Hand-over after the customer visit

The customer is a start-up that surveys closed rooms in nuclear plants. It wants its first robots with its crews this season, then about 12 a year. It needs a tethered tracked inspection robot with a small gripper arm and a movable camera, so that nobody has to walk in. This is a premium product: a failed job costs the customer more than the robot does, though it will compare prices.

What the sites ask:
- Hatches are 400 mm wide. With the tracks flat, the tracks must stand on an 800 mm lift platform; arm and tether may overhang.
- Two people lift it, so 30 kg at most without the long tether. A hoist hook must also find a hold.
- It climbs steel stairs of 35 degrees and gets over a 190 mm concrete block.
- It drives at 5 m a minute or more.
- The arm carries 1 kg at full reach, and picks things up to 40 mm thick off the floor 200 mm ahead of the tracks.
- The camera looks 150 degrees to each side and 60 degrees up at pipework.
- Some rooms are flooded: IP68, 5 m deep. It is hosed down after each job.
- If power or tether is lost, it must stay put on the stair and keep its grip.
- A stuck robot is hauled back by its tether. Allow a 1 kN snatch.
- The operator sits 25 m away at a console with 400 W to give. Motors are to be 24 V.

On our side: we are a small builder of underwater equipment. At 12 a year we can't pay for moulds or dies, and two fitters build each robot with hand tools and a small press.

The designer's answer:

## What the stairs, the block and the water ask

I size everything at the 30 kg limit.

- Stairs: 30 × 9.81 × sin 35° = 169 N. At the belt's 56 mm outer radius that is 9.5 N m, or 4.75 N m a side.
- Block: the body should stand level on it, with the rear held up from the floor.
- Rocking over an edge, two track arms may carry the whole robot: 147 N at each tip.
- Water at 5 m: 0.05 MPa on the hull.

## Four swinging tracks and no main track

| Choice | Taken | Rejected | Why it loses |
|---|---|---|---|
| Running gear | four swinging track arms | main tracks plus four arms | another 30 mm belt and 7 mm of plates a side: 344 + 74 = 418 mm, and the hatch is 400 |
| Track drive | one motor a side, front and rear linked by chain | four motors | 4.75 N m is within one 9 N m motor |
| Holding the arms | worm stage | gear motor with brake | four more brakes and their tether cores |
| Motor drivers | in the console | on board | they would heat a sealed hull, and a leak would kill them |

The last choice costs a 14 mm tether with 54 cores.

## Arm length comes from the block

With the front tracks flat on the block, the pivots stand 190 + 56 = 246 mm up. The tip's outer radius is 50 mm, so a rear arm must reach down 196 mm. An arm of 245.8 mm does this at 53 degrees; one under 196 mm never could. Flat, the tracks measure 712 mm.

Each arm has an endless belt, HTD 8M, 30 mm wide and 800 mm long. Its outer teeth grip the stair. It runs on wheels of 41 and 36 teeth between plates 3 and 4 mm thick. The tip's bronze bearings slide 0.75 mm each way to tension it, and a shoe on the top run takes up the rest.

## Two motions through one hub

The arm hangs on a 25 mm hollow shaft in two 6805 bearings. A 12 mm shaft inside it turns the belt wheel. Each gap has its own lip seal. The swing chain pulls on a 44-tooth sprocket screwed to the arm plate, so the hollow shaft carries no swing torque.

## Torque, axis by axis

| Axis | Needs | Rated / peak | Train |
|---|---|---|---|
| Track, a side | 4.75 N m | 8 / 16 | 9 N m motor, 1:1 chain pulling 479 N of 4.4 kN |
| Swing | 147 N × 0.246 m = 36 N m | 30 / 45 | 1.3 N m × 30 × 0.44 × 44/14 = 54, limited to 45 |
| Shoulder | 1 kg at 325 mm, 2 kg arm at about 160: 6.3 N m | 10 / 15 | 1.6 N m motor, 24:1 worm |
| Wrist roll | 1 kg, 50 mm off axis: 0.5 N m | 2 / 3 | 2.3 N m motor |
| Pan | 2 kg head, at most 67 mm off axis with the camera 45° down, on 35°: 0.8 N m, plus cable drag | 3.5 / 5 | 0.4 N m motor, 30:1 worm |
| Tilt | about 0.85 N m | 2 / 3 | 2.3 N m motor, clutch slipping at 2.4 to 3.5 |
| Jaws | 9.81 / (2 × 0.2) = 25 N | 53 N | 520 N at the rod × 16 / (2 × 78) |

Two-arm lifting at 36 N m is over the swing's rated 30, so it is for short moves only; at its limit of 45 N m the driver cuts out after 2 s. At peak the worm flanks see an estimated 340 MPa on the swings, 570 on pan and 600 on the shoulder, of 660 allowed. The shoulder's margin is under a tenth, too thin for an estimate: the pressure is to be worked out in full before release, or the 15 N m limit lowered.

## Staying put without power

The worm stages are about 0.44 efficient. Below one half, a worm doesn't run backwards at rest; shaking can still make it creep, so the stair test must knock the loaded arms, and if they sink, the swing motors need brakes after all, in a longer tub: front and rear motors lie tail to tail, too close for them. The jaws' M6 × 1 screw locks too. Each track motor has a spring-applied brake worth 11 N m, against 4.75. Tilt and roll are held by their gearheads.

## Materials and processes without moulds

| Pieces | Material | Process | What it asks of the shape |
|---|---|---|---|
| Tub, lid | 6061 | milled from plate | round inside corners; bores in each side cut from one zero |
| Arm plates, straps, tie bars | 6061 | laser-cut; all but the straps then bored, reamed or drilled | flat, no bends |
| Worm boxes, shoulder, gripper head | 6061 | milled from block | bores reached from open faces |
| Carriers, arm tube, motor cans | 6061 | turned | steps along one axis |
| Swing sprockets, lugs, drive yoke | 7075 | turned; milled; laser-cut | as above |
| Shafts, link sprockets, swing pinions, jaws | stainless 303 | turned; jaws milled | ground land under each hull seal |
| Worms, inside sprockets | 42CrMo4 | turned | kept dry and greased |
| Tip bearings, push rod | phosphor bronze | turned | plain running faces |
| Tip wheels, slide bars, link guards | acetal | turned, milled | bars hang on metal spacers, so no screw clamps them; guards are hollowed from one side |

Bought: motors, throated bronze worm wheels, bearings, seals, chains, belts, camera module and connectors.

## Hull, cables and the haul on the tether

The tub's floor is 4 mm thick over a 166 mm span: 0.5 × 0.05 × 166² / 4² = 43 MPa. The lid is a plug with an O-ring, held by 16 side screws, and screws turned into four jack holes push it out.

Each motor has its own pair in the tether. A terminal board under the lid sorts them to keyed plugs. Deck cables run over a tower and along the rail, with loose loops for the camera's movement.

The pull bypasses the plug: a woven grip on the tether, a 5 mm wire rope, and a bolt in the tub. The tether hangs 120 mm slack beside the rope.

## Building and servicing

1. Lower the track motors, on their bulkheads, into the tub.
2. Push in the four hubs, then join and tension the inside chains.
3. Fit the swing drives, built on the bench, and close the lid.
4. Build up the track arms, belts, link chains and link guards.
5. Bolt on the boom, gripper arm and camera mount; lay the cables; pump the hull down through its valve to find leaks.

A worn belt comes off sideways once link guard, link chain, both link sprockets and their keys, tie bar, shoe, the tip axle's outer washer and outer plate are off; the hull stays shut.

## Check against the brief

| Target | Verdict |
|---|---|
| 400 mm hatch | met: 344 mm over the link guards, before the swing chains get theirs |
| 800 mm platform | met: 712 mm |
| 30 kg | estimated 23.6 kg; to be weighed |
| Hoist hold | met: two eyes, 26 mm bore. At 30 kg each strap's 18 × 4 mm neck sees 147 × 46 / 216 = 31 MPa, and the slant of a 500 mm sling leg adds about 14, of the 240 at which 6061-T6 yields. Over the tub's middle they would let it hang nose down, as 5.3 kg of boom, arm and camera lie 254 mm ahead, and the other 18.3 kg only 14 mm behind. So the straps lean forward and hold the eyes over the centre of mass: (5.3 × 254 − 18.3 × 14) / 23.6 = 46 mm ahead. The camera's tail stays 40 mm clear of the sling. The lamp's loose cable hangs only 10 mm ahead of it, so each leg must be at least 500 mm long, to pass outside that cable. An error of 10 mm tilts the robot about 11 degrees, so its hang is to be tried, with the tether on |
| Stairs, 35° | torque met without the tether's drag: 4.75 of 8 N m a side. That leaves 2 × 3.25 / 0.056 = 116 N for drag and friction, which are to be measured; climbing to be tested |
| 190 mm block | reach met; climbing to be tested |
| 5 m/min | met: 17 rpm × 328 mm = 5.6 |
| 1 kg at full reach | met: 6.3 of 10 N m |
| 40 mm pieces, 200 mm ahead | met: jaws open 50 mm; tips meet the floor about 240 mm ahead, and for nearer things the robot backs off |
| 150° to each side | 170°, but missed with a front arm over 12° up: then 25° |
| 60° up | missed ahead (28°) and to the left (23°), where the camera's tail meets the robot; met to the right (76°) |
| IP68, 5 m | to be tested |
| Hosing down | missed in part: open chains hold dirt and need fresh grease. Each link chain runs between its tie bar and a guard with 6 mm holes, which stop fingers but let the hose through; the swing chains must get such guards too. The track arms must move outward to make room for those, within the 56 mm of hatch width left, and how they go in past the arm plates is to be worked out |
| Holds without power | to be tested on the stair |
| 1 kN snatch | grip rated 4 kN; anchor to be tested |
| 25 m | met: 30 m tether |
| 400 W, 24 V | met: 10.2 A × 30 V + 34 W = 340 W with everything running at rated load. Every motor peaking at once would take 14.8 A, about 480 W, so the console caps the motor rail at (400 − 34) / 30 = 12.2 A, which weakens such moves |
| Price | not costed |
| First robots this season | not shown: lead times and the work that holds up release are still to be planned |
| Radiation | not shown: the customer must name the dose in its rooms, and camera, encoders, Hall sensor, seals and acetal parts be checked against it |

To see higher ahead, the operator can raise the robot's nose on its front arms. Both camera misses ask for a post between the pan box and the tilt drive, so that the camera's tail clears the pan motor too; its height is to be worked out with the front arms up, and it makes the robot more top-heavy on the stair. The model that follows has neither this post nor the swing chains' guards yet; both hold up its release. The belly clears flat floor by only 6 mm, and there is no flat run of belt between the hubs, so a stair nose can touch it there; swinging the arms down lifts it. Above 50 degrees of shoulder the camera must look up. The console enforces these limits from position sensors.

design.py (build123d, millimetres) builds the pieces and their assembly, and ends with product, the parts list, where each made piece names the folder of its shop programs. Its other words: bodies: what moves as one, the first standing still; joins: how the copies of a body hold; joints: a tree, each at 0 in the pose drawn; stops: copies that meet at the end of a range; loops: pins that close a linkage; couples: gears, screws, belts and cables; cables: drawn only; order: each copy with the way it comes from, and how far; show: about six seconds of the product at work; yearly: how many are made in a year; spec: the ratings, loads, sizes and flows of such a product; drives: what moves each axis; tools: tool points with their payload. Part 1 of 5:

FILE: design.py
"""A tethered crawler with four swinging track arms, a gripper arm and a pan-and-tilt camera."""

import math
from collections import defaultdict
from functools import cache

from build123d import *


# The front is -x. Heights on the body count from the arm pivots, places across it from the middle plane.
X, Y, Z = Vector(1, 0, 0), Vector(0, 1, 0), Vector(0, 0, 1)
COARSE = {2.5: 0.45, 3: 0.5, 4: 0.7, 5: 0.8, 6: 1}  # ISO 261 pitches
CLEAR = {2.5: 2.9, 3: 3.4, 4: 4.5, 5: 5.5}  # ISO 273 clearance holes
LEAD_IN, EDGE_BREAK = 0.5, 0.3  # the outside edges of the tub, the lid and the arm plates are broken on the mill; smaller metal pieces are tumbled
RUN, FLOAT, PRESS = 0.04, 0.12, 0.02  # play of a sliding fit, and of a motor's shaft or a tang in its socket; grip of a bearing's seat
O_DEEP, O_WIDE, THIN_O_DEEP, THIN_O_WIDE = 1.15, 2.1, 0.75, 1.4  # grooves of the O-rings of 1.5 cord, and of those of 1; each is filled to three quarters
LAND_GAP, THREAD_RELIEF = 0.15, (1.3, 1.5)  # of a housing that screws in: its O-ring's land ends so far short of the groove's floor; the relief behind it is so much thinner, and so long
STUB_RING, TOWER_RING = 16, 11  # bores of the O-rings under the lamps and the rear socket, and under the tower
SET_GROOVE = 0.5  # depth of a groove for set screws' points
GLAND_THREAD = (12, 1.5)  # EN 60423 M12 x 1.5

# Chassis
LENGTH, WIDTH = 400, 180
BOTTOM, RIM, DECK = -50, 54, 66
WALL, FLOOR, CHEEK, CORNER = 7, 4, 5, 12
SIDE = WIDTH / 2
PAD, PAD_X, PAD_TOP = 5, (92, 103), 32  # thicker wall round the hubs
LOW_PAD_X, LOW_PAD_TOP = (120, 131), -30  # it runs on along the floor, behind the chain eccentrics
LID_SCREW_Z = 59.5
LID_SCREW_X = [48 * k for k in range(-4, 5) if k]
LID_PLUG, LID_SKIN, LID_RIM = 9, 4.5, (7, 11)  # rim: at the ends, at the sides
LID_CORD, LID_GROOVE, LID_GROOVE_Z = 2.62, (3.5, 1.95), 47.5  # groove: wide, deep
JACK_HOLES = [(x * (LENGTH - WALL) / 2, y * 60) for x in (-1, 1) for y in (-1, 1)]  # four of the lid's screws, turned in here, push it out of its greased O-ring
HATCH_X, HATCH_W, HATCH_TOP, HATCH_ROOF = (55, 143), 110, 80, 70
DECK_GLANDS = [(111, y) for y in (-22, 0, 22)] + [(131, y) for y in (-11, 11)]
TETHER_X, DECK_PLUG_AT = 163, (174, 36)
VALVE_AT = (8, -58)
LAMP_AT, SOCKET_AT, ANCHOR_AT = (-66, 38), (0, 38), (-85, 30)  # (y, z) on the end walls
STRAP_SCREW_Z, STRAP_W, STRAP_T = (26, -22), 18, 4
EYE_AT, EYE_D, EYE_BORE = (46, 90), 38, 26  # the eyes lie over the centre of mass, so far ahead of the tub's middle

# Chains of plated carbon steel, ISO 606. At rated torque each pulls under an eighth of its breaking force:
# link 329 N of 3.5 kN, swing 674 N of 7 kN, drive 479 N of 4.4 kN.
CHAIN_04C = dict(pitch=6.35, roller=3.3, high=6, wide=7.9, rows=(0,))
CHAIN_04C_2 = dict(CHAIN_04C, wide=14.3, rows=(-3.2, 3.2))
CHAIN_05B = dict(pitch=8, roller=5, high=7.1, wide=8.6, rows=(0,))
TOOTH_W = 2.8
LINK_TEETH, SWING_TEETH, PINION_TEETH, DRIVE_TEETH = 24, 44, 14, 13
LINK_LINKS, SWING_LINKS, DRIVE_LINKS = 62, 58, 24
DRIVE_CHAIN_Y, SWING_CHAIN_Y, LINK_CHAIN_Y = 58, 98.2, 159
ECCENTRIC_D, ECCENTRIC_L, ECCENTRIC_THROW, ECCENTRIC_SEAT = 20, 15.5, 3.5, 9.5  # takes up the swing chain, under its slack run

# Hubs
HUB_X = 60.2  # 19 pitches between the hubs, less the chain's slack
CARRIER_D, CARRIER_FLANGE_D, CARRIER_PCD = 42, 76, 66
CARRIER_Y = (67.5, 94, 99.5)  # inner end, flange face, nose
HUB_BEARING_Y = (68, 85)
HOLLOW_Y, HOLLOW_FLANGE_D, HOLLOW_PCD, HOLLOW_PILOT = (64.5, 103, 113.9), 56, 45, 30
DRIVE_HUB = (-5.3, 9)  # the drive sprocket's ends, from its teeth; the long one points away from the hub's bearings, and away from the motor
DRIVE_HUB_Y, LINK_HUB_Y = (DRIVE_CHAIN_Y - DRIVE_HUB[1], DRIVE_CHAIN_Y - DRIVE_HUB[0]), (154.6, 164.6)
SHAFT_D, SHAFT_Y = 12, (DRIVE_HUB_Y[0], LINK_HUB_Y[1])  # the end washers seat on the shaft, and leave the stack between them its float
KEYS = {10: (3, 1.8, 1.4), 12: (4, 2.5, 1.8), 15: (5, 3, 2.3)}  # DIN 6885, by the shaft's diameter: wide, deep in the shaft, deep in the hub
KEY, KEY_WAY = KEYS[SHAFT_D][0], SHAFT_D / 2 + KEYS[SHAFT_D][2]
END_KEY_L, DRIVE_KEY_L, HUB_KEY_L, KEY_L = 10, 12, 20, 14
SWING_PCD, SWING_RING_D = 68, 78

# Track arms; u runs along an arm, v toward its top run
BELT_PITCH, BELT_TEETH, BELT_W, BELT_WEB, BELT_TOOTH = 8, 100, 30, 0.7, (5.2, 3.4)  # HTD 8M, teeth on both sides
HUB_TEETH, TIP_TEETH = 41, 36
HUB_R, TIP_R = (n * BELT_PITCH / (2 * math.pi) for n in (HUB_TEETH, TIP_TEETH))
BELT_HALF = BELT_WEB + BELT_TOOTH[1]
ARM_L = 245.8
BELT_Y = 129
INNER_Y, INNER_T, OUTER_Y, OUTER_T = 109, 3, 145, 4
BETWEEN = OUTER_Y - INNER_Y - INNER_T
PLATE_R = (52.5, 46)
SHOE_U, SHOE_L, SHOE_V, SHOE_T, SHOE_LEG = 126, 42, 43.5, 5, 3  # SHOE_V: the belt's pitch line under the shoe
SPACER_UV = [(SHOE_U + du, 31) for du in (-12.5, 12.5)]
BAR_UV = [(SHOE_U + du, -34) for du in (-36, 0, 36)]
BAR_U, BAR_TOP, SPACER_D = (66, 190), -26, 12
DISC_D, DISC_T, DISC_SEAT, DISC_PCD, DISC_BOSS = 83, 2.5, 1, 67, (20, 4)
DISC_SLIDE, CLINCH_HOLE = 0.75, 5.4  # the discs slide so far each way along the arm, to tension the belt
DISC_HOLE = 4 + 2 * DISC_SLIDE
DISC_RECESS = (25, 55, 1.2)  # in its back: inside, outside, deep
AXLE_D, AXLE_SEAT, AXLE_FLOAT = 10, 14, 0.4
WHEEL_W, WHEEL_GROOVE, WHEEL_HUB = 29.6, (5.9, 0.75), 26  # groove: across, its middle under the rim
TIE_Y, TIE_T, TIE_W = 150.1, 4, 56  # wide enough to back the whole link chain
LINK_GUARD_Y, LINK_GUARD_T, LINK_GUARD_W, LINK_GUARD_HOLE = (150.6, 172), 3, 66, 6
LINK_GUARD_SCREW = (22, 16)  # how far from the middle, and its length

# The six worm wheels are stock gears of CuAl10Ni, throated, so that they bear along lines on their hardened and polished worms. That bronze is allowed 660 MPa of mean flank pressure (ISO/TR 14521);
# at rated and at peak torque the swing wheels see 280 and 340, the shoulder's 490 and 600, the pan's 480 and 570. Their keyways see 135 MPa at the most, and yield at 280.

PINION_X, PINION_Z = HUB_X + 86.3, -6
SWING_WORM = dict(module=1.5, teeth=30, worm_d=18, face=12, long=24)
SWING_WEB = (34, 5)  # the wheel between its hub and its rim: across, thick
WORM_Y, WORM_BOX_L, WORM_PLATE_T, WORM_LUG = 36, 64, 7, 22
WORM_BOX_SPAN = (58, 66)  # between its screws, along and up
WHEEL_BEARING_Y = (46, 76.5)
PINION_Y, PINION_HEX, PINION_LAND = (90.5, 102.8), 10, 15
PINION_END_Y, PINION_RECESS = PINION_Y[1] - 2, 17  # the end washer lies in a recess, and seats on the shaft
POT_PLATE_Y, POT_PLATE_T, POT_SCREWS = 24, 3, [(x, 15.5) for x in (-26, 26)]

# Track motors
DRIVE_X, DRIVE_Z, DRIVE_FACE_Y = 22.5, -22.6, 44
BULKHEAD_T, BULKHEAD_FOOT, BULKHEAD_EAR = 8, -37, 8
BULKHEAD_SCREW, BULKHEAD_PAD = (86, 59), 13  # x and y: in line with the chains, and beside the swing motors, where a straight key reaches them from above
TAKE_UP = 1.2  # each bulkhead slides so far on its slots, to tension its chain; with both slid home, each chain still clears the other motor by 1.6
OUTBOARD_T, OUTBOARD_GAP, OUTBOARD_POSTS = 6, 15, (32, (125, -33))  # the plate that carries the motor shaft's end; its posts: radius, angles

# Gear motors: across, long, boss, screw circle and thread, shaft, its length, across its flat, the flat's length, depth of its socket;
# tail: across and long, of the brake or encoder behind; plug: how far its keyed socket stands off the axis
TRACK_MOTOR = dict(d=42, long=106, boss=25, pcd=32, screw=4, shaft=12, out=28.8, tail=(26, 14), plug=17)
SWING_MOTOR = dict(d=36, long=96.5, boss=22, pcd=28, screw=3, shaft=8, out=17, flat=7, cut=13, socket=12)
SHOULDER_MOTOR = dict(d=28, long=71, boss=16, pcd=22, screw=3, shaft=6, out=13.5, flat=5.5, cut=9, socket=8.5, tail=(26, 10))
SLOW_MOTOR = dict(d=22, long=62, boss=12, pcd=17, screw=2.5, shaft=6, out=20, flat=5, cut=6, socket=15, tail=(20, 5))
JAW_MOTOR = dict(d=22, long=48, boss=12, pcd=17, screw=2.5, shaft=4, out=11, flat=3.5, cut=8, socket=6.2)
QUICK_MOTOR = dict(JAW_MOTOR, tail=(20, 10))  # the same frame, with quicker gearing
SLOW_PILOT_X = (SLOW_MOTOR["flat"] - SLOW_MOTOR["shaft"]) / 2  # the largest drill that fits its socket stands so far off the axis
MOTOR_BOSS_H, MOTOR_TAP, TERMINAL, MOTOR_PLUG = 2, 6, 2, (10, 4.5, 4)
SMALL_COUNTERBORE = 5  # for the heads of the 22 mm motors' screws, ISO 4762 M2.5

# Boom
TOWER_X, TOWER_W, TOWER_TOP, TOWER_SOCKET_Z = (20, 53), 40, 150, 141
POST_X, POST_W, POST_TOP = (-8, 18), 38, 117
FOOT_W, FOOT_T, FOOT_SCREW_Y = 64, 7, 26
TOWER_SCREW_X = (27, 46)
POST_MID, TOWER_MID = sum(POST_X) / 2, sum(TOWER_X) / 2
POST_SCREWS = [(POST_MID + dx, z) for dx in (-6.5, 6.5) for z in (97, 110)]
RAIL_X, RAIL_W, RAIL_Z, RAIL_NOSE_Z, RAIL_RAMP = (-192, TOWER_X[0]), 26, (88, POST_TOP), 110, (-93, -45)
RAIL_SLOT, RAIL_ROOF = 18, 106
RAIL_END_SCREWS = [(y, 103.5) for y in (-8, 8)]
TONGUE_SCREWS = [(-179, -1, 96), (-165, 1, 96)]  # x, side, z
RAIL_FOOT_X, RAIL_FOOT_L, RAIL_FOOT_WALL, RAIL_FOOT_LIP = [-180 + 60 * k for k in range(3)], 16, 4.5, 3  # three feet stand the rail on the deck
RAIL_FOOT_SCREW_Z = 96  # on the far side
CLEAT_Z, CLEAT_SCREW_X = (POST_TOP, 153, 166), (POST_MID - 7, POST_MID + 7)

# Shoulder; the housing's sizes count from the shoulder axis
SHOULDER_X, SHOULDER_Z, SHOULDER_UP = -297, 107, 35
SHOULDER_RANGE, SHOULDER_STOP_S, SHOULDER_STOP = (-45, 60), (20, 25), (8, 6)  # two bosses on the cover stop the far lug: how far along it; across, high
SHOULDER_WORM = dict(module=1.25, teeth=24, worm_d=14, face=10, long=17)
HOUSING_W, HOUSING_NOSE, HOUSING_BOTTOM, HOUSING_TOP = 38, -24, -21, 34
HOUSING_HUMP, HOUSING_END = (86, 39.5), 103
COVER_T, COVER_END, COVER_SPIGOT = 4, 29, 35
COVER_SCREWS = [(-19.5, 11), (24, -14), (24, 6)]
MOTOR_TUBE_D, MOTOR_TUBE_X, MOTOR_TUBE_FLANGE = 33, (96, 179), (35, 3)  # the flange covers its O-ring
END_BLOCK_X, END_BLOCK_TOP, END_RING_X = (164, 198), 46, 175
RELIEF, RELIEF_L, RELIEF_SCREW = 1.5, 7, 3.5  # a bore is so much wider where its screw holes break in, so that the O-ring passes them untouched
COLLAR_X = (110, 132)
TANG, TANG_Y = (11, 7, 1.7), (20, 25.8)  # the shaft's ends, which drive the lugs: long, wide, corner
WHEEL_SEAT, SHOULDER_KEY_L = (15, 6.9), 12  # its collar, on which the wheel is keyed and which lies between the bushes: across, half its length
LUG_SET_Y = 2.9

# Gripper arm; s runs from the shoulder axis to the jaws
LUG_T, LUG_W, LUG_BACK = 8, 22, -17
ROOT_PLATE_S, ROOT_PLATE_H, ROOT_PLATE_W = (38, 44), 68, 58
ROOT_S, ROOT_W, ROOT_TAB, ROOT_GLAND_T, ROOT_SCREW = (44, 70), 42, (22, 43), 33, 15.5
LUG_SCREW_T = 6
JUNCTION_D, JUNCTION_DEEP, JUNCTION_RING = 28, 3.5, 32  # the root plate closes a room in which the arm's leads are plugged together
TUBE_D, BELL_D, BELL_S = 38, 53, (106, 132, 141)
ROLL_FACE_S, SLIP_RING_S, SLIP_RING_L, SLIP_RING_WIRE = 115, 123, 10, -12.4
STATOR_PIN, ROTOR_PIN = (13, 0), (0, -8)  # the slip ring's two drive pins
WRIST_D, WRIST_S, WRIST_PCD = 50, (141, 146, 169), 47
WRIST_BEARING_S, SPINDLE_WIRE = (136, 154), 8.7
SPINDLE_D, NECK_D, NECK_S = 42, 38, 208
HEAD_S, HEAD_H, HEAD_W, HEAD_NOSE = (215, 269), 44, 48, (256, 40)
HEAD_PAD_S, HEAD_PAD = 237, (30, 20, 1.5)  # a spanner pad on each side: high, long, proud
JAW_FACE_S, JAW_PLATE_T, HEAD_WEB_S = 222, 4.9, (233, 236.5)
JAW_DOG, THRUST_BEARING = (5, 2), (8, 21, 4)  # the motor plate's two dogs: wide, long; needle cage AXK 0821 between washers AS 0821
JAW_PIVOT_S, JAW_PIVOT_Y, JAW_L, JAW_T, JAW_TAIL_T = 262, 16, 78, 14, 4
JAW_OPEN, JAW_WIDEST = 15, 18.2  # 50 between the tips at the widest
JAW_VEE = (50, 23, 12)  # the toothed hollow that cradles round work: its middle, half its length, its depth
ROD_D, ROD_S, JAW_SLOT_S, ROD_FORK_D = 16, (238, 266), 253, 17.5  # rod with the jaws shut
JAW_PIN_D, CROSS_PIN_D = 5, 3

# Camera mount
TILT_X, TILT_Z, TILT_UP, TILT_RANGE = -247, 183, 5, (-45, 90)
PAN_X, PAN_Z, PAN_RANGE = -229.5, 150, 170
PAN_COVER_T, PAN_COVER_SCREWS = 4, [(-9.5, y) for y in (-15, 15)]
PAN_STOP_R, PAN_STOP_D, PAN_STOP_H = 23, 4, 2.7  # a peg under the tilt body meets one on the cover
PAN_WORM = dict(module=0.8, teeth=30, worm_d=9.6, face=6, long=11)
PAN_BOX_X, PAN_BOX_Z = (-255, -212), (SHOULDER_Z + HOUSING_TOP, 161.5)
PAN_BOX_SCREWS = [(-216.2, y) for y in (-15, 15)]
PAN_BUSH_Y, PAN_FACE_Y, CAN_D, CAN_END_Y = (-12.5, 18), 29, 27, 84  # the bushes' inner faces
PAN_THRUST, PAN_RACE_T = (6, 12, 4.5), 1.3  # a thrust ball bearing F6-12M on each of those faces: bore, across, high; its housing washer
CAN_CAP, CAN_CAP_Y, CAN_RING_Y, CAN_GLAND_Y = (37, 32), (71, 100), 81.5, 91  # the front track arm swings past the cap's end
BRACE_X, BRACE_Z, BRACE_T = (-255, -238), (100, 161.5), 3
BRACE_SCREWS = [(-246.5, 106), (-246.5, 120), (-250.5, 157.5)]
TILT_BODY_W, TILT_BODY_H, TILT_BODY_X = 98, 29, (-18, 16, 26)
YOKE_Y, YOKE_T, YOKE_R, YOKE_SCREWS = 54.3, 6, 15, [(x, 35) for x in (-10, 10)]
TILT_PIN_AT, TILT_PIN, YOKE_EAR_R = (17.3, -38), (4, 16, 7), 19  # stops the drive yoke's ears: radius, angle; across, long, how deep
CLUTCH_D, CLUTCH_FLANGE, LINING_T, CLUTCH_PLATE_T = 28, 2, 1, 3
CLUTCH_BARREL, CLUTCH_FLATS, CLUTCH_BORE = 14, 11, 14.2  # the hub across and over its flats, and the bore of linings and springs
CLUTCH_SPRINGS, CLUTCH_SPRING, CLUTCH_STOP = 3, (1, 1.3), (10.5, 20, 2)  # disc springs DIN 2093 B 28 in series: thick, and high as set (1.8 free); the washer ISO 7089 on them
TILT_MAGNET, TILT_SENSOR = (22, 30, 3), (6, 15.9, 3)  # a ring on the yoke, and its reader in the journal: bore, across, thick
SADDLE_Z, BAND_W, BAND_T, LAMP_EYE_T = (31, 39), 18, 3.5, 4.5
CAMERA_Z, CAMERA_D, CAMERA_X, CAMERA_CAP = 70, 66, (-112, 122), 6
CAMERA_BORE, MODULE_D, MODULE_L = 60, 40, 190
CAMERA_LAMP = (-10, -52, 59)  # where the lamp's head meets its tail
LAMP_D, LAMP_RIB_D, LAMP_L, LAMP_RIBS, LAMP_RIB_PITCH, LAMP_TAIL = 26, 32, 47, 6, 6.5, 44

# Terminal board, hung under the hatch
BOARD_X, BOARD_L, BOARD_W, BOARD_T, BOARD_POST = 80, 42, 98, 1.6, 6
BOARD_CORNER, BOARD_HOLE = 3, 3.2
BOARD_HOLES = [(x, y) for x in (-8, 8) for y in (-45, 45)]
BOARD_ROW = 15.5  # a row of keyed headers on each side of the tether's three; each is (place along the row, ways)
POWER_PLUG, SIGNAL_PLUGS = (0, 12), [(y, 22) for y in (-25.5, 25.5)]  # the tall power plug hangs between the swing motors
POWER_PLUG_HIGH, PLUG_HIGH = 17.5, 10  # mated
DRIVE_PLUGS = {"right track": (39.5, 4), "front right": (24.5, 5), "rear right": (8.2, 5), "rear left": (-8.2, 5), "front left": (-24.5, 5), "left track": (-39.5, 4)}
DECK_PLUGS = {"pan": (40.5, 6), "shoulder": (25.5, 6), "camera": (12.5, 4), "tool socket": (3.5, 2), "camera lamp": (-3.5, 2), "tilt": (-14.5, 6), "wrist": (-31.5, 8), "front lamp": (-44.5, 2)}
END_PLUGS = {"leak probe": (43.5, 2), "rear socket": (-43.5, 2)}  # in line with the tether's
PROBE_X = 90

# Tether guard: x, z and diameter along it
SLEEVE = [(TETHER_X, 88, 26), (175, 116, 31), (201, 157, 38), (234, 206, 44), (273, 247, 37), (311, 271, 29), (344, 282, 25)]
SLEEVE_WALL, SLEEVE_SOCKET, SLEEVE_NECK, SLEEVE_RISE, SLEEVE_CLAMPS = 3, 10, 56, 8, (11, 42)

# The tether's pull goes from its aramid braid through a cable grip and the wire rope to a bolt in the tub: 294 N to hoist the robot at its 30 kg limit, 1 kN on a snag, of the grip's 4 kN.
# The rope slides in a tube under the two clips, and the tether hangs in a bow 120 longer than the rope, so that plug, guard and gland stay slack whichever way it pulls.
ROPE_D, TETHER_D, TETHER_PLUG_L = 5, 14, 54
ROPE_GUIDE, ROPE_GUIDE_Z = (6, 8, 46), 3.5  # bore, across, long; where it starts on the guard's neck
ROPE_EYE_L, ROPE_EYE_T, SWING_BOLT = 30, 4, (6, 18, 14, 7)  # the bolt: thread and eye, long from its eye, its head across and thick
BOLT_COLLAR_D, BOLT_EYE_H = 13, 9  # its collar is drawn tight on the wall, and takes the bending of a slanted pull; its eye stands so far off the wall
GRIP_AT, GRIP_L, GRIP_BAIL, GRIP_WALL = (448, 150), 130, 45, 1  # x and z of the cable grip's mouth

BLOCK, BLOCK_L, BLOCK_AT = 190, 390, (-336, 30)
PIVOT_Z = BLOCK + HUB_R + BELT_HALF
FRONT_DOWN = math.degrees(math.asin((HUB_R - TIP_R) / ARM_L))
REAR_DOWN = math.degrees(math.asin((PIVOT_Z - TIP_R - BELT_HALF) / ARM_L))


# ---------------------------------------------------------------- features


def polar(radius, degrees, x=0, y=0):
    return x + radius * math.cos(math.radians(degrees)), y + radius * math.sin(math.radians(degrees))


def groove(d, z, wide, deep):
    """The corners of a groove in an outside diameter, with z rising."""
    return (d, z - wide / 2), (d - 2 * deep, z - wide / 2), (d - 2 * deep, z + wide / 2), (d, z + wide / 2)


def journal(d, start, end, *chamfers):
    """The two corners of a ground journal, with the chamfer at each; 0 is none."""
    return [(d, z, size) if size else (d, z) for z, size in zip((start, end), chamfers)]


def circle_of(pcd, count, z, start=0):
    return [(*polar(pcd / 2, start + 360 * k / count), z) for k in range(count)]


def turned(*corners):
    """The half section of a round piece about z; a corner is (diameter, z) or (diameter, z, chamfer)."""
    points = [Vector(corner[0] / 2, corner[1]) for corner in corners]
    outline = []
    for k, (point, corner) in enumerate(zip(points, corners)):
        beside = (points[k - 1], points[(k + 1) % len(points)])
        outline += [point + (other - point).normalized() * corner[2] for other in beside] if corner[2:] else [point]
    with BuildSketch(Plane.XZ, mode=Mode.PRIVATE) as half:
        Polygon(*outline, align=None)
    return half.sketch


def sink(points, way, *corners):
    """Cuts a round hollow at each point of a face that looks along way; its corners are (diameter, depth)."""
    with BuildPart(mode=Mode.PRIVATE) as tool:
        revolve(turned((0, 0), *[(d, -depth) for d, depth in corners]), Axis.Z)
    with Locations(*[Plane(point, z_dir=way) for point in points]):
        add(tool.part, mode=Mode.SUBTRACT)


def drill_point(d, depth):
    return (d, depth), (0, depth + d / 2 / math.tan(math.radians(70)))


def drill(points, way, d, depth, head=None, blind=False):
    """Plain holes; head is a counterbore (diameter, depth)."""
    mouth = [(head[0], 0), head, (d, head[1])] if head else [(d, 0)]
    sink(points, way, *mouth, *(drill_point(d, depth) if blind else [(d, depth), (0, depth)]))


def tap(points, way, d, depth, through=False):
    """Coarse threads; a blind one is drilled two pitches deeper."""
    core = d - COARSE[d]
    tail = [(0, depth)] if through else [(core, depth), *drill_point(core, depth + 2 * COARSE[d])]
    sink(points, way, (d, 0), (d, depth), *tail)


def bore(point, way, *steps, lead=LEAD_IN):
    """A stepped bore, each step (diameter, depth), with a lead-in at its mouth."""
    corners, top = [(steps[0][0] + 2 * lead, 0), (steps[0][0], lead)] if lead else [(steps[0][0], 0)], None
    for d, depth in steps:
        corners += [(d, depth)] if top is None else [(d, top), (d, depth)]
        top = depth
    sink([point], way, *corners, (0, top))


def relieved_bore(point, way, d, *steps, relief=RELIEF, length=RELIEF_L, play=0):
    """A bore for a spigot of d with an O-ring: it is wider as far as its screw holes go, and narrows by a lead-in; then steps as for bore."""
    bore(point, way, (d + relief, length), lead=0)
    bore(Vector(point) - way * length, way, *[(size, depth - length) for size, depth in ((d + play, steps[0]), *steps[1:])])


def ring_recess(d):
    """The first step of a bore whose mouth holds an O-ring round a spigot of d."""
    return d + 2 * O_WIDE, O_DEEP


def thin_recess(d):
    return d + 2 * THIN_O_WIDE, THIN_O_DEEP


def ring_groove(point, way, d):
    """A closed groove in a face, for an O-ring of that bore; the water presses the ring against its inner wall."""
    with BuildSketch(Plane(point, z_dir=way), mode=Mode.PRIVATE) as ring:
        Circle(d / 2 + O_WIDE)
        Circle(d / 2, mode=Mode.SUBTRACT)
    extrude(ring.sketch, amount=-O_DEEP, mode=Mode.SUBTRACT)


def neck_length(deep=THIN_O_DEEP):
    """From the shoulder of a housing that screws in to its thread."""
    return deep - LAND_GAP + THREAD_RELIEF[1]


def sealed_neck(d, shoulder, deep=THIN_O_DEEP):
    """The corners from a thread of d up to its shoulder: the relief, then a land of the full diameter, which is the inner wall of the O-ring's groove."""
    end, land, relief = shoulder - neck_length(deep), shoulder - deep + LAND_GAP, d - THREAD_RELIEF[0]
    return (d, end), (relief, end), (relief, land), (d, land), (d, shoulder)


def d_socket(motor, plane, depth):
    """The socket for a motor's D shaft, flat toward x."""
    d = motor["shaft"] + FLOAT
    with BuildSketch(plane, mode=Mode.PRIVATE) as socket:
        Circle(d / 2)
        with Locations((motor["flat"] + FLOAT / 2, 0)):
            Rectangle(motor["shaft"], d, mode=Mode.SUBTRACT)
    extrude(socket.sketch, amount=-depth, mode=Mode.SUBTRACT)


def d_pilot(motor):
    """The drilled hole from which that socket is broached."""
    return 2 * motor["flat"] - motor["shaft"]


def key_way(d=SHAFT_D):
    wide, _, deep = KEYS[d]
    Box(d / 2 + deep, wide + RUN, 2 * LENGTH, align=(Align.MIN, Align.CENTER, Align.CENTER), mode=Mode.SUBTRACT)


def key_seat(z, length, d=SHAFT_D):
    wide, deep, _ = KEYS[d]
    with BuildSketch(Plane((d / 2 - deep, 0, z), x_dir=Z, z_dir=X), mode=Mode.PRIVATE) as seat:
        SlotOverall(length, wide)
    extrude(seat.sketch, amount=deep, mode=Mode.SUBTRACT)


def open_key_seat(end, way, length=END_KEY_L, d=SHAFT_D):
    """The seat of an end key; it runs out at the shaft's end, which looks along way."""
    key_seat(end - way * (length - KEYS[d][0]) / 2, length + KEYS[d][0], d)


def hexagon(across, z, high, mode=Mode.ADD):
    with BuildSketch(Plane.XY.offset(z), mode=Mode.PRIVATE) as flats:
        RegularPolygon(across / 2, 6, major_radius=False)
    extrude(flats.sketch, amount=high, mode=mode)


def motor_holes(motor, plane, thickness, head):
    """Counterbored holes for a motor's face screws; plane is the side on which their heads lie."""
    points = [plane.from_local_coords(p) for p in circle_of(motor["pcd"], 4, 0, 45)]
    drill(points, plane.z_dir, CLEAR[motor["screw"]], thickness, head)


def pitch_radius(chain, teeth):
    return chain["pitch"] / 2 / math.sin(math.pi / teeth)


def sprocket_tip(chain, teeth):
    return round(2 * pitch_radius(chain, teeth) + chain["pitch"] * (1 - 1.6 / teeth) - chain["roller"] + 0.4, 1)


def sprocket_rim(chain, teeth, z, before, after):
    """The corners of a rim whose middle is at z, from the diameter before it to the one after; between two rows it clears the plates."""
    tip, between, corners = sprocket_tip(chain, teeth), round(2 * pitch_radius(chain, teeth) * math.cos(math.pi / teeth) - chain["high"] - 0.8), []
    for row in chain["rows"]:
        low, high = z + row - TOOTH_W / 2, z + row + TOOTH_W / 2
        corners += [(between if corners else before, low), (tip, low), (tip, high), (after if row == chain["rows"][-1] else between, high)]
    return corners


def sprocket_gaps(chain, teeth, z):
    """Cuts roller seats, one on x, through a rim whose middle is at z."""
    seat, lean, radius = chain["roller"] / 2 + 0.07, 62 - 45 / teeth, pitch_radius(chain, teeth)
    start = polar(seat, 180 - lean, radius)
    end = polar(5, 90 - lean, *start)
    with BuildSketch(Plane.XY.offset(z), mode=Mode.PRIVATE) as gap:
        with BuildLine():
            ThreePointArc(start, (radius - seat, 0), (start[0], -start[1]))
            Polyline(start, end, (end[0], -end[1]), (start[0], -start[1]))
        make_face()
    with BuildPart(mode=Mode.PRIVATE) as cutter:
        extrude(gap.sketch, amount=chain["rows"][-1] + TOOTH_W / 2, both=True)
    with PolarLocations(0, teeth):
        add(cutter.part, mode=Mode.SUBTRACT)


def centres(gear):
    return (gear["module"] * gear["teeth"] + gear["worm_d"]) / 2


def backlash(gear):
    return 0.1 * gear["module"]


def flank_point(gear, z, side, h):
    """Radius and angle of the point on a wheel's flank, at z across its face, that the worm's flank touches h from its axis."""
    module, slope = gear["module"], math.tan(math.radians(20))
    radius, out, x = module * gear["teeth"] / 2, math.hypot(h, z), centres(gear) - h
    along = module / 2 * math.atan2(z, h) + side * (math.pi * module / 4 + backlash(gear) / 2 + (gear["worm_d"] / 2 - out) * slope)
    y = (radius - x) / (module / 2 * z / out**2 + side * slope * h / out)
    return math.hypot(x, y), math.degrees(math.atan2(y, x) - (y - along) / radius)


def tooth_gap(gear, z, top):
    """The section at z of the gap that a right-handed worm's hob leaves on x, from its root out to the radius top."""
    tip, root = (math.sqrt((gear["worm_d"] / 2 + depth * gear["module"]) ** 2 - z**2) for depth in (1, 1.25))
    flanks = []
    for side in (-1, 1):
        points = [flank_point(gear, z, side, tip * (1 - k / 600)) for k in range(400)]
        last = next(k for k, (r, _) in enumerate(points) if r > top)
        flanks.append([polar(centres(gear) - root, points[0][1]), *[polar(*points[k]) for k in (0, last // 2, last)]])
    with BuildSketch(Plane.XY.offset(z), mode=Mode.PRIVATE) as gap:
        with BuildLine():
            Polyline(flanks[0][1], flanks[0][0], flanks[1][0], flanks[1][1])
            ThreePointArc(*flanks[1][1:])
            Polyline(flanks[1][3], polar(top + 1, 0), flanks[0][3])
            ThreePointArc(*flanks[0][:0:-1])
        make_face()
    return gap.sketch


def worm_blank(gear):
    """The rod in which a worm's thread is cut: its two diameters, its two ends and their bevels."""
    outside, root, _, _ = worm_sizes(gear)
    bevel = (outside - root) / 2 + 0.1
    return 0, outside, -gear["long"] / 2, gear["long"] / 2, bevel, bevel


def worm_sizes(gear):
    """Outside and root diameter, lead, and the groove's width at the root."""
    module = gear["module"]
    lead = math.pi * module
    return gear["worm_d"] + 2 * module, gear["worm_d"] - 2.4 * module, lead, lead / 2 - 2.4 * module * math.tan(math.radians(20))


def worm_groove(gear, length):
    """Cuts a right-handed 40 degree thread, with a groove on x at z = 0, into a blank of that length about z = 0."""
    outside, root, lead, floor = worm_sizes(gear)
    flank = (outside + 0.4 - root) / 2 * math.tan(math.radians(20))
    shape = turned((root, -floor / 2), (outside + 0.4, -floor / 2 - flank), (outside + 0.4, floor / 2 + flank), (root, floor / 2))
    turn = Solid.sweep(shape.face(), Wire([Edge.make_helix(lead, lead, gear["worm_d"] / 2)]), is_frenet=True)
    turns = math.ceil(length / 2 / lead + 0.4)
    for k in range(-turns, turns):
        add(Pos(0, 0, k * lead) * turn, mode=Mode.SUBTRACT)


def thread(male, d, pitch, start, end):
    return {"male": male, "d": d, "pitch": pitch, "from": list(start), "to": list(end)}


def axial_thread(male, d, pitch, start, end):
    return thread(male, d, pitch, (0, 0, start), (0, 0, end))


# ---------------------------------------------------------------- chassis

WORM_BOX_SCREWS = circle_of(WORM_BOX_SPAN[0], 2, 0) + circle_of(WORM_BOX_SPAN[1], 2, 0, 90)
BULKHEAD_SCREWS = [(x * BULKHEAD_SCREW[0], y * BULKHEAD_SCREW[1]) for x in (-1, 1) for y in (-1, 1)]
FOOT_SCREWS = [(x, y * FOOT_SCREW_Y) for x in (POST_MID, *TOWER_SCREW_X) for y in (-1, 1)]


def make_chassis_tub():
    inside, end = SIDE - WALL, LENGTH / 2 - WALL
    with BuildPart() as tub:
        with BuildSketch(Plane.XY.offset(BOTTOM)):
            RectangleRounded(LENGTH, WIDTH, 2)
        extrude(amount=DECK - BOTTOM)
        with BuildSketch(Plane.XY.offset(RIM)):  # the lid lies between the two cheeks
            Rectangle(LENGTH, WIDTH - 2 * CHEEK)
        extrude(amount=DECK - RIM, mode=Mode.SUBTRACT)
        with BuildSketch(Plane.XY.offset(PAD_TOP)):
            RectangleRounded(2 * end, 2 * inside, CORNER)
        extrude(amount=RIM - PAD_TOP, mode=Mode.SUBTRACT)
        mouth = [e for e in tub.edges().filter_by_position(Axis.Z, RIM, RIM) if abs(e.center().X) < end + 1 and abs(e.center().Y) < inside + 1]
        chamfer(mouth, 2 * LEAD_IN)
        for floor, (thick, thin) in ((LOW_PAD_TOP, PAD_X), (BOTTOM + FLOOR, LOW_PAD_X)):
            with BuildSketch(Plane.XY.offset(floor)) as well:
                quarter = [(end, inside), (thin, inside), (thick, inside - PAD)]
                half = quarter + [(-x, y) for x, y in quarter[::-1]]
                Polygon(*half, *[(-x, -y) for x, y in half], align=None)
                fillet(well.vertices(), CORNER)
            extrude(amount=PAD_TOP - floor, mode=Mode.SUBTRACT)
        with BuildSketch(Plane.XY.offset(BOTTOM + FLOOR)) as bosses:  # each runs out into the wall
            for x, y in BULKHEAD_SCREWS:
                wall = math.copysign(inside - PAD, y)
                with Locations((x, (y + wall) / 2)):
                    SlotCenterToCenter(abs(wall - y), BULKHEAD_PAD - 2, rotation=90)
                with Locations((x, wall + math.copysign(PAD / 2, y))):
                    Rectangle(BULKHEAD_PAD + 2 * CORNER, PAD)
            fillet([v for v in bosses.vertices() if abs(abs(v.Y) - inside + PAD) < 0.01 and abs(abs(v.X) - BULKHEAD_SCREW[0]) < BULKHEAD_PAD / 2], CORNER)
        extrude(amount=BULKHEAD_FOOT - BOTTOM - FLOOR)
        tap([(x, y, BULKHEAD_FOOT) for x, y in BULKHEAD_SCREWS], Z, 4, 9.3)
        for side in (-1, 1):
            way, y = Y * side, side * SIDE
            drill([(x, y, LID_SCREW_Z) for x in LID_SCREW_X], way, CLEAR[4], CHEEK)
            tap([(0, y, z) for z in STRAP_SCREW_Z], way, 5, 7.5)
            for end_sign in (-1, 1):
                bore((end_sign * HUB_X, y, 0), way, ring_recess(CARRIER_D), (CARRIER_D, WALL + PAD), lead=0)
                tap([(end_sign * HUB_X + u, y, v) for u, v, _ in circle_of(CARRIER_PCD, 4, 0, 45)], way, 4, 7.5)
                bore((end_sign * PINION_X, y, PINION_Z), way, (28, WALL))  # bearing 6001 and its seal
                drill([(end_sign * PINION_X + u, y, PINION_Z + v) for u, v, _ in WORM_BOX_SCREWS], way, CLEAR[5], WALL)
                tap([(end_sign * ECCENTRIC_SCREW[0], y, ECCENTRIC_SCREW[1])], way, 5, 7.8)
        for point, way, depth in (((-LENGTH / 2, *LAMP_AT), -X, WALL + 1), ((LENGTH / 2, *SOCKET_AT), X, WALL)):
            drill([point], way, GLAND_THREAD[0], depth)
            ring_groove(point, way, STUB_RING)
        tap([(LENGTH / 2, *ANCHOR_AT)], X, SWING_BOLT[0], 10.6)
    return tub.part


def make_deck_lid():
    plug = (LENGTH - 2 * WALL - 0.2, WIDTH - 2 * WALL - 0.2, CORNER - 0.1)
    hatch_l, hatch_x, under = HATCH_X[1] - HATCH_X[0], sum(HATCH_X) / 2, RIM - LID_PLUG
    with BuildPart() as lid:
        with BuildSketch(Plane.XY.offset(RIM)):
            Rectangle(LENGTH, WIDTH - 2 * CHEEK - 0.2)
        extrude(amount=DECK - RIM)
        with BuildSketch(Plane.XY.offset(under)):
            RectangleRounded(*plug)
        extrude(amount=LID_PLUG)
        chamfer(lid.edges().group_by(Axis.Z)[0], 2 * LEAD_IN)
        with BuildSketch(Plane.XY.offset(LID_GROOVE_Z)):
            RectangleRounded(*plug)
            RectangleRounded(plug[0] - 2 * LID_GROOVE[1], plug[1] - 2 * LID_GROOVE[1], plug[2] - LID_GROOVE[1], mode=Mode.SUBTRACT)
        extrude(amount=LID_GROOVE[0], mode=Mode.SUBTRACT)
        with BuildSketch(Plane.XY.offset(DECK)):
            with Locations((hatch_x, 0)):
                RectangleRounded(hatch_l, HATCH_W, 10)
        extrude(amount=HATCH_TOP - DECK)
        with BuildSketch(Plane.XY.offset(under)):
            RectangleRounded(plug[0] - 2 * LID_RIM[0], plug[1] - 2 * LID_RIM[1], 9)
        extrude(amount=DECK - LID_SKIN - under, mode=Mode.SUBTRACT)
        with BuildSketch(Plane.XY.offset(RIM - 1)):  # seat of the tower and post
            with Locations(((POST_X[0] + TOWER_X[1]) / 2, 0)):
                RectangleRounded(TOWER_X[1] - POST_X[0], FOOT_W + 4, 5)
        extrude(amount=DECK - RIM)
        with BuildSketch(Plane.XY.offset(DECK - LID_SKIN)):  # room for the board
            with Locations((hatch_x, 0)):
                RectangleRounded(hatch_l - 6, HATCH_W - 8, 7)
        extrude(amount=HATCH_ROOF - DECK + LID_SKIN, mode=Mode.SUBTRACT)
        tap([(BOARD_X + x, y, HATCH_ROOF) for x, y in BOARD_HOLES], -Z, 3, 6.5)
        for side in (-1, 1):
            tap([(x, side * (SIDE - CHEEK - 0.1), LID_SCREW_Z) for x in LID_SCREW_X], Y * side, 4, 8.5)
        tap([(x, y, DECK) for x, y in FOOT_SCREWS], Z, 5, 8.5)
        tap([(x, y, DECK) for x, y in JACK_HOLES], Z, 4, DECK - RIM, through=True)
        drill([(x, y, HATCH_TOP) for x, y in DECK_GLANDS], Z, GLAND_THREAD[0], HATCH_TOP - HATCH_ROOF)
        drill([(*DECK_PLUG_AT, DECK)], Z, GLAND_THREAD[0], LID_SKIN)
        drill([(TETHER_X, 0, DECK)], Z, 20, LID_SKIN)  # M20 x 1.5
        drill([(*VALVE_AT, DECK)], Z, 10, LID_SKIN)  # M10 x 1
        drill([(TOWER_MID, 0, DECK)], Z, 8, DECK - RIM + 1)
        ring_groove((TOWER_MID, 0, DECK), Z, TOWER_RING)
    return lid.part


def make_lifting_strap():
    with BuildPart() as strap:
        with BuildSketch() as flat:
            with Locations((0, DECK)):  # from here its neck leans forward, over the lid's screws
                Circle(STRAP_W / 2)
            with Locations(EYE_AT):
                Circle(EYE_D / 2)
            make_hull()
            with Locations((0, STRAP_SCREW_Z[1])):
                Circle(STRAP_W / 2)
                Rectangle(STRAP_W, DECK - STRAP_SCREW_Z[1], align=(Align.CENTER, Align.MIN))
            fillet([v for v in flat.vertices() if abs(v.X - STRAP_W / 2) < 0.01 and v.Y > 0], 6)
            with Locations(EYE_AT):
                Circle(EYE_BORE / 2, mode=Mode.SUBTRACT)
            with Locations(*[(0, z) for z in STRAP_SCREW_Z]):
                Circle(CLEAR[5] / 2, mode=Mode.SUBTRACT)
        extrude(amount=STRAP_T)
    return strap.part


OUTBOARD_SCREWS = [polar(OUTBOARD_POSTS[0], angle, DRIVE_X, DRIVE_Z) for angle in OUTBOARD_POSTS[1]]
OUTBOARD_Y = DRIVE_FACE_Y + BULKHEAD_T + OUTBOARD_GAP


def make_motor_bulkhead():
    """Carries one track motor by its face, and arches over the can of the other; its two slotted feet reach outward."""
    motor, sole, foot, top = TRACK_MOTOR, BOTTOM + FLOOR + 1, BULKHEAD_FOOT, BULKHEAD_FOOT + BULKHEAD_EAR
    ear, pad, slot_z = BULKHEAD_SCREW[0] + BULKHEAD_PAD / 2, BULKHEAD_SCREW[0] - BULKHEAD_PAD / 2, BULKHEAD_SCREW[1] - DRIVE_FACE_Y
    with BuildPart() as plate:
        with BuildSketch() as flat:
            hollows = [(62, foot), (pad - 4, top), (46, -18), (-52, -20), (4 - pad, top)]
            Polygon((0, sole), (54, sole), hollows[0], (ear, foot), (ear, top), *hollows[1:3], (46, -2), (36, 8), (-36, 8), (-52, -8), *hollows[3:], (-ear, top), (-ear, foot), (0, foot), align=None)
            fillet([v for v in flat.vertices() if (round(v.X, 1), round(v.Y, 1)) in hollows], 8.5)
            with Locations((TAKE_UP - DRIVE_X, DRIVE_Z)):
                RectangleRounded(motor["d"] + 1 + 2 * TAKE_UP, motor["d"] + 1, motor["d"] / 2, mode=Mode.SUBTRACT)
                Rectangle(motor["d"] + 1 + 2 * TAKE_UP, motor["d"], align=(Align.CENTER, Align.MAX), mode=Mode.SUBTRACT)
        extrude(amount=BULKHEAD_T)
        with BuildSketch():
            with Locations(*[(x * BULKHEAD_SCREW[0], (foot + top) / 2) for x in (-1, 1)]):
                Rectangle(BULKHEAD_PAD, BULKHEAD_EAR)
        extrude(amount=slot_z + 6)
        bore((DRIVE_X, DRIVE_Z, 0), -Z, (motor["boss"] + 0.1, MOTOR_BOSS_H + 0.5), (18, BULKHEAD_T))
        motor_holes(motor, Plane((DRIVE_X, DRIVE_Z, BULKHEAD_T)), BULKHEAD_T, (7.5, 4.2))
        tap([(x, z, BULKHEAD_T) for x, z in OUTBOARD_SCREWS], Z, 4, BULKHEAD_T, through=True)
        with BuildSketch(Plane.XZ.offset(-top)):
            with Locations(*[(x * BULKHEAD_SCREW[0] + TAKE_UP / 2, slot_z) for x in (-1, 1)]):
                SlotCenterToCenter(TAKE_UP, CLEAR[4])
        extrude(amount=BULKHEAD_EAR, mode=Mode.SUBTRACT)
    return plate.part


def make_outboard_plate():
    """Holds a bearing 6901 on the motor shaft's end, which takes two thirds of the chain's pull. It finds its place by that bearing, and is then screwed tight."""
    with BuildPart() as plate:
        with BuildSketch():
            with Locations((DRIVE_X, DRIVE_Z)):
                Circle(16)
            with Locations(*OUTBOARD_SCREWS):
                Circle(5)
            make_hull()
        extrude(amount=OUTBOARD_T)
        bore((DRIVE_X, DRIVE_Z, OUTBOARD_T), Z, (WORM_BOX_BORES[1], OUTBOARD_T))
        drill([(x, z, OUTBOARD_T) for x, z in OUTBOARD_SCREWS], Z, CLEAR[4], OUTBOARD_T)
    return plate.part


def make_terminal_board():
    with BuildPart() as board:
        with BuildSketch():
            RectangleRounded(BOARD_L, BOARD_W, BOARD_CORNER)
            with Locations(*BOARD_HOLES):
                Circle(BOARD_HOLE / 2, mode=Mode.SUBTRACT)
        extrude(amount=BOARD_T)
    return board.part


# ---------------------------------------------------------------- hubs; z is the distance from the robot's middle plane

SEAL_LAND, SEAL_BORE, BEARING_SEAT, BEARING_SHOULDER = 28, 38, 37 - PRESS, 34.5  # seal 28 x 38 x 7 beside bearings 6805
HOLLOW_CLIP_Y, SHAFT_CLIP_Y = HUB_BEARING_Y[0] - 1.2, DRIVE_HUB_Y[1]


def make_bearing_carrier():
    back, face, nose = CARRIER_Y
    inner, outer = HUB_BEARING_Y
    with BuildPart() as carrier:
        revolve(turned((BEARING_SEAT, back, LEAD_IN), (CARRIER_D - RUN, back, LEAD_IN), (CARRIER_D - RUN, SIDE), (CARRIER_FLANGE_D, SIDE), (CARRIER_FLANGE_D, face, 0.5),
                       (44, face), (44, nose, 0.5), (SEAL_BORE, nose, LEAD_IN), (SEAL_BORE, outer + 7), (BEARING_SEAT, outer + 7, 0.3), (BEARING_SEAT, outer),
                       (BEARING_SHOULDER, outer), (BEARING_SHOULDER, inner + 7), (BEARING_SEAT, inner + 7)), Axis.Z)
        drill(circle_of(CARRIER_PCD, 4, face, 45), Z, CLEAR[4], face - SIDE)
    return carrier.part


def make_hollow_shaft():
    back, flange, nose = HOLLOW_Y
    shoulder = HUB_BEARING_Y[1] + 7
    with BuildPart() as shaft:
        revolve(turned((16, back, LEAD_IN), (25, back, LEAD_IN), (25, HOLLOW_CLIP_Y - 0.1), (23.9, HOLLOW_CLIP_Y - 0.1), (23.9, HUB_BEARING_Y[0]), (25, HUB_BEARING_Y[0]),
                       (25, shoulder), (SEAL_LAND, shoulder, LEAD_IN), (SEAL_LAND, flange), (HOLLOW_FLANGE_D - RUN, flange, LEAD_IN), (HOLLOW_FLANGE_D - RUN, INNER_Y),
                       (HOLLOW_PILOT - RUN, INNER_Y), (HOLLOW_PILOT - RUN, nose, LEAD_IN), (22, nose, LEAD_IN), (22, nose - 7.4), (16, nose - 7.4, LEAD_IN), (16, nose - 20),
                       (14, nose - 20), (14, back + 12), (16, back + 12)), Axis.Z)
        tap(circle_of(HOLLOW_PCD, 6, INNER_Y), Z, 5, INNER_Y - flange, through=True)
        drill(circle_of(43, 6, INNER_Y, 30), Z, 8, INNER_Y - flange)
    return shaft.part


def make_track_shaft():
    start, end = SHAFT_Y
    d = SHAFT_D - RUN
    with BuildPart() as shaft:
        revolve(turned((0, start), (d, start, LEAD_IN), (d, SHAFT_CLIP_Y), (11.5, SHAFT_CLIP_Y), (11.5, SHAFT_CLIP_Y + 1.1), (d, SHAFT_CLIP_Y + 1.1), (d, end, LEAD_IN), (0, end)), Axis.Z)
        key_seat(BELT_Y, HUB_KEY_L)
        open_key_seat(start, -1, DRIVE_KEY_L)
        open_key_seat(end, 1)
        tap([(0, 0, start)], -Z, 4, 9)
        tap([(0, 0, end)], Z, 4, 9)
    return shaft.part


def small_sprocket(chain, teeth, middle, hub_d, hub, bore_d=SHAFT_D):
    """hub_d is the hub's diameter outside the teeth; inside them it is 20."""
    rim = sprocket_rim(chain, teeth, middle, 20, hub_d)
    front = [rim[-1], (hub_d, hub[1], 0.5)] if hub[1] > rim[-1][1] + 0.5 else []
    with BuildPart() as sprocket:
        revolve(turned((bore_d, hub[0], LEAD_IN), (20, hub[0], 0.5), *rim[:-1], *front, (bore_d, hub[1], LEAD_IN)), Axis.Z)
        sprocket_gaps(chain, teeth, middle)
    return sprocket.part


def make_link_sprocket():
    with BuildPart() as sprocket:
        add(small_sprocket(CHAIN_04C, LINK_TEETH, LINK_CHAIN_Y, 40, LINK_HUB_Y))
        key_way()
        tap(circle_of(26, 2, LINK_HUB_Y[1], 135), Z, 4, LINK_HUB_Y[1] - LINK_HUB_Y[0], through=True)  # for a puller
    return sprocket.part


def make_drive_sprocket():
    with BuildPart() as sprocket:
        add(small_sprocket(CHAIN_05B, DRIVE_TEETH, 0, 20, DRIVE_HUB))
        key_way()
    return sprocket.part


def make_swing_pinion():
    with BuildPart() as sprocket:
        add(small_sprocket(CHAIN_04C_2, PINION_TEETH, SWING_CHAIN_Y, 20, PINION_Y, PINION_HEX))
        hexagon(PINION_HEX + RUN, PINION_Y[0], PINION_Y[1] - PINION_Y[0], Mode.SUBTRACT)
        drill([(0, 0, PINION_Y[1])], Z, PINION_RECESS, PINION_Y[1] - PINION_END_Y)
    return sprocket.part


def make_swing_sprocket():
    """Its inner row stands over the bearing carrier's flange."""
    skirt, web = CARRIER_FLANGE_D + 1, INNER_Y - 7.5
    rim = sprocket_rim(CHAIN_04C_2, SWING_TEETH, SWING_CHAIN_Y, skirt, SWING_RING_D)
    with BuildPart() as sprocket:
        revolve(turned((HOLLOW_FLANGE_D, web), (skirt, web), *rim, (SWING_RING_D, INNER_Y, 0.5), (HOLLOW_FLANGE_D, INNER_Y, LEAD_IN)), Axis.Z)
        sprocket_gaps(CHAIN_04C_2, SWING_TEETH, SWING_CHAIN_Y)
        tap(circle_of(SWING_PCD, 4, INNER_Y, 45), Z, 5, INNER_Y - web, through=True)
    return sprocket.part


def make_chain_eccentric():
    """Turned about its screw by a pin in the small hole, it lifts the chain's slack run by up to twice its throw."""
    with BuildPart() as disc:
        revolve(turned((0, 0), (ECCENTRIC_D, 0, 0.5), (ECCENTRIC_D, ECCENTRIC_L, 0.5), (0, ECCENTRIC_L)), Axis.Z)
        drill([(ECCENTRIC_THROW, 0, ECCENTRIC_L)], Z, CLEAR[5], ECCENTRIC_L, (9, ECCENTRIC_L - ECCENTRIC_SEAT))
        drill([(-5.5, 0, ECCENTRIC_L)], Z, 3.2, 6, blind=True)
    return disc.part

def make_tie_bar():
    with BuildPart() as bar:
        with BuildSketch():
            SlotCenterToCenter(2 * HUB_X, TIE_W)
            with Locations((-HUB_X, 0), (HUB_X, 0)):
                Circle(7, mode=Mode.SUBTRACT)
        extrude(amount=TIE_T)
        tap([(k * LINK_GUARD_SCREW[0], 0, TIE_T) for k in (-1, 0, 1)], Z, 4, TIE_T, through=True)
    return bar.part


SLIPPER_TOP, SLIPPER_T = 15.9, 8


def make_chain_slipper():
    """Keeps the slack run of the link chain from whipping."""
    with BuildPart() as slipper:
        with BuildSketch():
            RectangleRounded(26, 2 * SLIPPER_TOP, 6)
        extrude(amount=SLIPPER_T)
        drill([(0, 0, SLIPPER_T)], Z, CLEAR[4], SLIPPER_T, (8.5, 2))
    return slipper.part


def make_link_guard():
    """Keeps fingers off the link chain, and lets the hose in through its holes; z = 0 is its open edge."""
    (back, front), (screw_x, screw_l) = LINK_GUARD_Y, LINK_GUARD_SCREW
    deep, foot = front - back, TIE_Y + TIE_T - back
    with BuildPart() as guard:
        with BuildSketch():
            SlotCenterToCenter(2 * HUB_X, LINK_GUARD_W)
        extrude(amount=deep)
        with BuildSketch():
            SlotCenterToCenter(2 * HUB_X, LINK_GUARD_W - 2 * LINK_GUARD_T)
        extrude(amount=deep - LINK_GUARD_T, mode=Mode.SUBTRACT)
        with BuildSketch(Plane.XY.offset(foot)):  # two posts stand on the tie bar
            with Locations((-screw_x, 0), (screw_x, 0)):
                Circle(6.5)
        extrude(amount=deep - foot)
        drill([(x, 0, deep) for x in (-screw_x, screw_x)], Z, CLEAR[4], deep, (8.5, front - TIE_Y - screw_l))
        drill([(end * HUB_X + x, y, z) for end in (-1, 1) for x, y, z in circle_of(40, 8, deep)], Z, LINK_GUARD_HOLE, LINK_GUARD_T)
        drill([(x, y, deep) for x in (-30, -18, -6, 6, 18, 30) for y in (-20, 20)], Z, LINK_GUARD_HOLE, LINK_GUARD_T)
    return guard.part


# ---------------------------------------------------------------- track arms


def tangent(centre, radius, point, side):
    """The angle on a circle at which a line from the point touches it."""
    dx, dy = point[0] - centre, point[1]
    return math.degrees(math.atan2(dy, dx) + side * math.acos(radius / math.hypot(dx, dy)))


def track_line(hub_r, tip_r, shoe_v):
    """The loop round hub and tip, pressed down under the shoe; it starts behind the hub and runs over the top."""
    first, second = (SHOE_U - SHOE_L / 2, shoe_v), (SHOE_U + SHOE_L / 2, shoe_v)
    under = math.degrees(math.asin((hub_r - tip_r) / ARM_L)) - 90
    hub_top, tip_top = tangent(0, hub_r, first, 1), tangent(ARM_L, tip_r, second, -1)
    arc = lambda x, r, a, b: Edge.make_three_point_arc(*[polar(r, angle, x) for angle in (a, (a + b) / 2, b)])
    corners = [polar(hub_r, hub_top), first, second, polar(tip_r, tip_top, ARM_L)]
    return [arc(0, hub_r, 180, hub_top), *[Edge.make_line(a, b) for a, b in zip(corners, corners[1:])], arc(ARM_L, tip_r, tip_top, under),
            Edge.make_line(polar(tip_r, under, ARM_L), polar(hub_r, under)), arc(0, hub_r, under, -180)]


BELT_LINE = track_line(HUB_R, TIP_R, SHOE_V)


def on_belt(teeth, out=0):
    """The point so many teeth along the belt and so far outside its pitch line."""
    along = teeth % BELT_TEETH / BELT_TEETH * sum(edge.length for edge in BELT_LINE)
    for edge in BELT_LINE:
        if along <= edge.length + 1e-6:
            return edge.position_at(along / edge.length) + Z.cross(edge.tangent_at(along / edge.length)) * out
        along -= edge.length


DISC_SCREWS = [(ARM_L, v * DISC_PCD / 2) for v in (-1, 1)]
INNER_HUB_SCREWS = circle_of(HOLLOW_PCD, 6, 0) + circle_of(SWING_PCD, 4, 0, 45)


def arm_plate(thickness, hub_bore, hub_screws):
    with BuildPart() as plate:
        with BuildSketch(Plane.XY.offset(-thickness / 2)):
            add(Face(Wire(track_line(*PLATE_R, SHOE_V + 0.5))))
            Circle(hub_bore / 2, mode=Mode.SUBTRACT)
            with Locations((ARM_L, 0)):
                SlotCenterToCenter(2 * DISC_SLIDE, DISC_BOSS[0] + 0.2, mode=Mode.SUBTRACT)
        extrude(amount=thickness)
        drill([(u, v, thickness / 2) for u, v, *_ in SPACER_UV + BAR_UV + hub_screws], Z, CLEAR[5], thickness)
    return plate.part


def make_inner_plate():
    with BuildPart() as plate:
        add(arm_plate(INNER_T, HOLLOW_PILOT, INNER_HUB_SCREWS))
        drill([(u, v, INNER_T / 2) for u, v in DISC_SCREWS], Z, CLINCH_HOLE, INNER_T)
    return plate.part


def make_outer_plate():
    with BuildPart() as plate:
        add(arm_plate(OUTER_T, 14, []))
        tap([(u, v, OUTER_T / 2) for u, v in DISC_SCREWS], Z, 4, OUTER_T, through=True)
    return plate.part


def make_tip_disc():
    """The bronze bearing of the tip axle; its two screws clamp it where the belt is tight."""
    boss_d, boss_l = DISC_BOSS
    with BuildPart() as disc:
        revolve(turned((AXLE_D, -boss_l, LEAD_IN), (boss_d - RUN, -boss_l, LEAD_IN), (boss_d - RUN, 0), (DISC_D, 0), (DISC_D, DISC_T, 0.6), (AXLE_D, DISC_T)), Axis.Z)
        with BuildSketch():
            Circle(DISC_RECESS[1] / 2)
            Circle(DISC_RECESS[0] / 2, mode=Mode.SUBTRACT)
        extrude(amount=DISC_RECESS[2], mode=Mode.SUBTRACT)
        drill(circle_of(DISC_PCD, 2, DISC_T, 90), Z, DISC_HOLE, DISC_T, (10, DISC_SEAT))
    return disc.part


AXLE_Y = (INNER_Y - DISC_T - AXLE_FLOAT - 0.1, OUTER_Y + OUTER_T + DISC_T + AXLE_FLOAT + 0.1)


def make_tip_axle():
    low, high = INNER_Y + DISC_BOSS[1] + AXLE_FLOAT, OUTER_Y + OUTER_T - DISC_BOSS[1] - AXLE_FLOAT
    d, seat = AXLE_D - RUN, AXLE_SEAT + 0.08  # knurled, and pressed into the wheel
    with BuildPart() as axle:
        revolve(turned((0, AXLE_Y[0]), (d, AXLE_Y[0], LEAD_IN), (d, low), (seat, low, LEAD_IN), (seat, high, LEAD_IN), (d, high), (d, AXLE_Y[1], LEAD_IN), (0, AXLE_Y[1])), Axis.Z)
        tap([(0, 0, AXLE_Y[0])], -Z, 5, 10.5)
        tap([(0, 0, AXLE_Y[1])], Z, 5, 10.5)
    return axle.part


def wheel_d(teeth):
    return round(teeth * BELT_PITCH / math.pi - 2 * BELT_WEB - 0.05, 1)


def belt_wheel(teeth, bore_d, rim, web):
    half, d = WHEEL_W / 2, wheel_d(teeth)
    with BuildPart() as wheel:
        revolve(turned((bore_d, -half, LEAD_IN), (d, -half), (d, half), (bore_d, half, LEAD_IN)), Axis.Z)
        with BuildSketch(Plane.XY.offset(web / 2), Plane.XY.offset(-half)):
            Circle(d / 2 - rim)
            Circle(WHEEL_HUB / 2, mode=Mode.SUBTRACT)
        extrude(amount=half - web / 2, mode=Mode.SUBTRACT)
        with PolarLocations(d / 2 - WHEEL_GROOVE[1], teeth):
            Cylinder(WHEEL_GROOVE[0] / 2, WHEEL_W, mode=Mode.SUBTRACT)
    return wheel.part


def make_hub_wheel():
    with BuildPart() as wheel:
        add(belt_wheel(HUB_TEETH, SHAFT_D, rim=5.5, web=3))
        drill(circle_of(60, 6, WHEEL_W / 2, 30), Z, 22, WHEEL_W)
        key_way()
    return wheel.part


def make_tip_wheel():
    return belt_wheel(TIP_TEETH, AXLE_SEAT, rim=7, web=4)


def make_slide_bar():
    """Backs the bottom run. It hangs on three spacers, a little narrower than they, so that the plates are clamped on metal."""
    sole = lambda u: BELT_HALF + 0.1 - (HUB_R - u * (HUB_R - TIP_R) / ARM_L) / math.cos(math.radians(FRONT_DOWN))
    with BuildPart() as bar:
        with BuildSketch() as flat:
            Polygon(*[(u, sole(u)) for u in BAR_U], *[(u, BAR_TOP) for u in BAR_U[::-1]], align=None)
            fillet(flat.vertices(), 5)
            with Locations(*BAR_UV):
                Circle((SPACER_D + 0.2) / 2, mode=Mode.SUBTRACT)
        extrude(amount=BETWEEN / 2 - 0.1, both=True)
    return bar.part


def make_plate_spacer():
    with BuildPart() as spacer:
        revolve(turned((0, 0), (SPACER_D, 0, 0.5), (SPACER_D, BETWEEN, 0.5), (0, BETWEEN)), Axis.Z)
        tap([(0, 0, 0)], -Z, 5, 12.5)
        tap([(0, 0, BETWEEN)], Z, 5, 12.5)
    return spacer.part
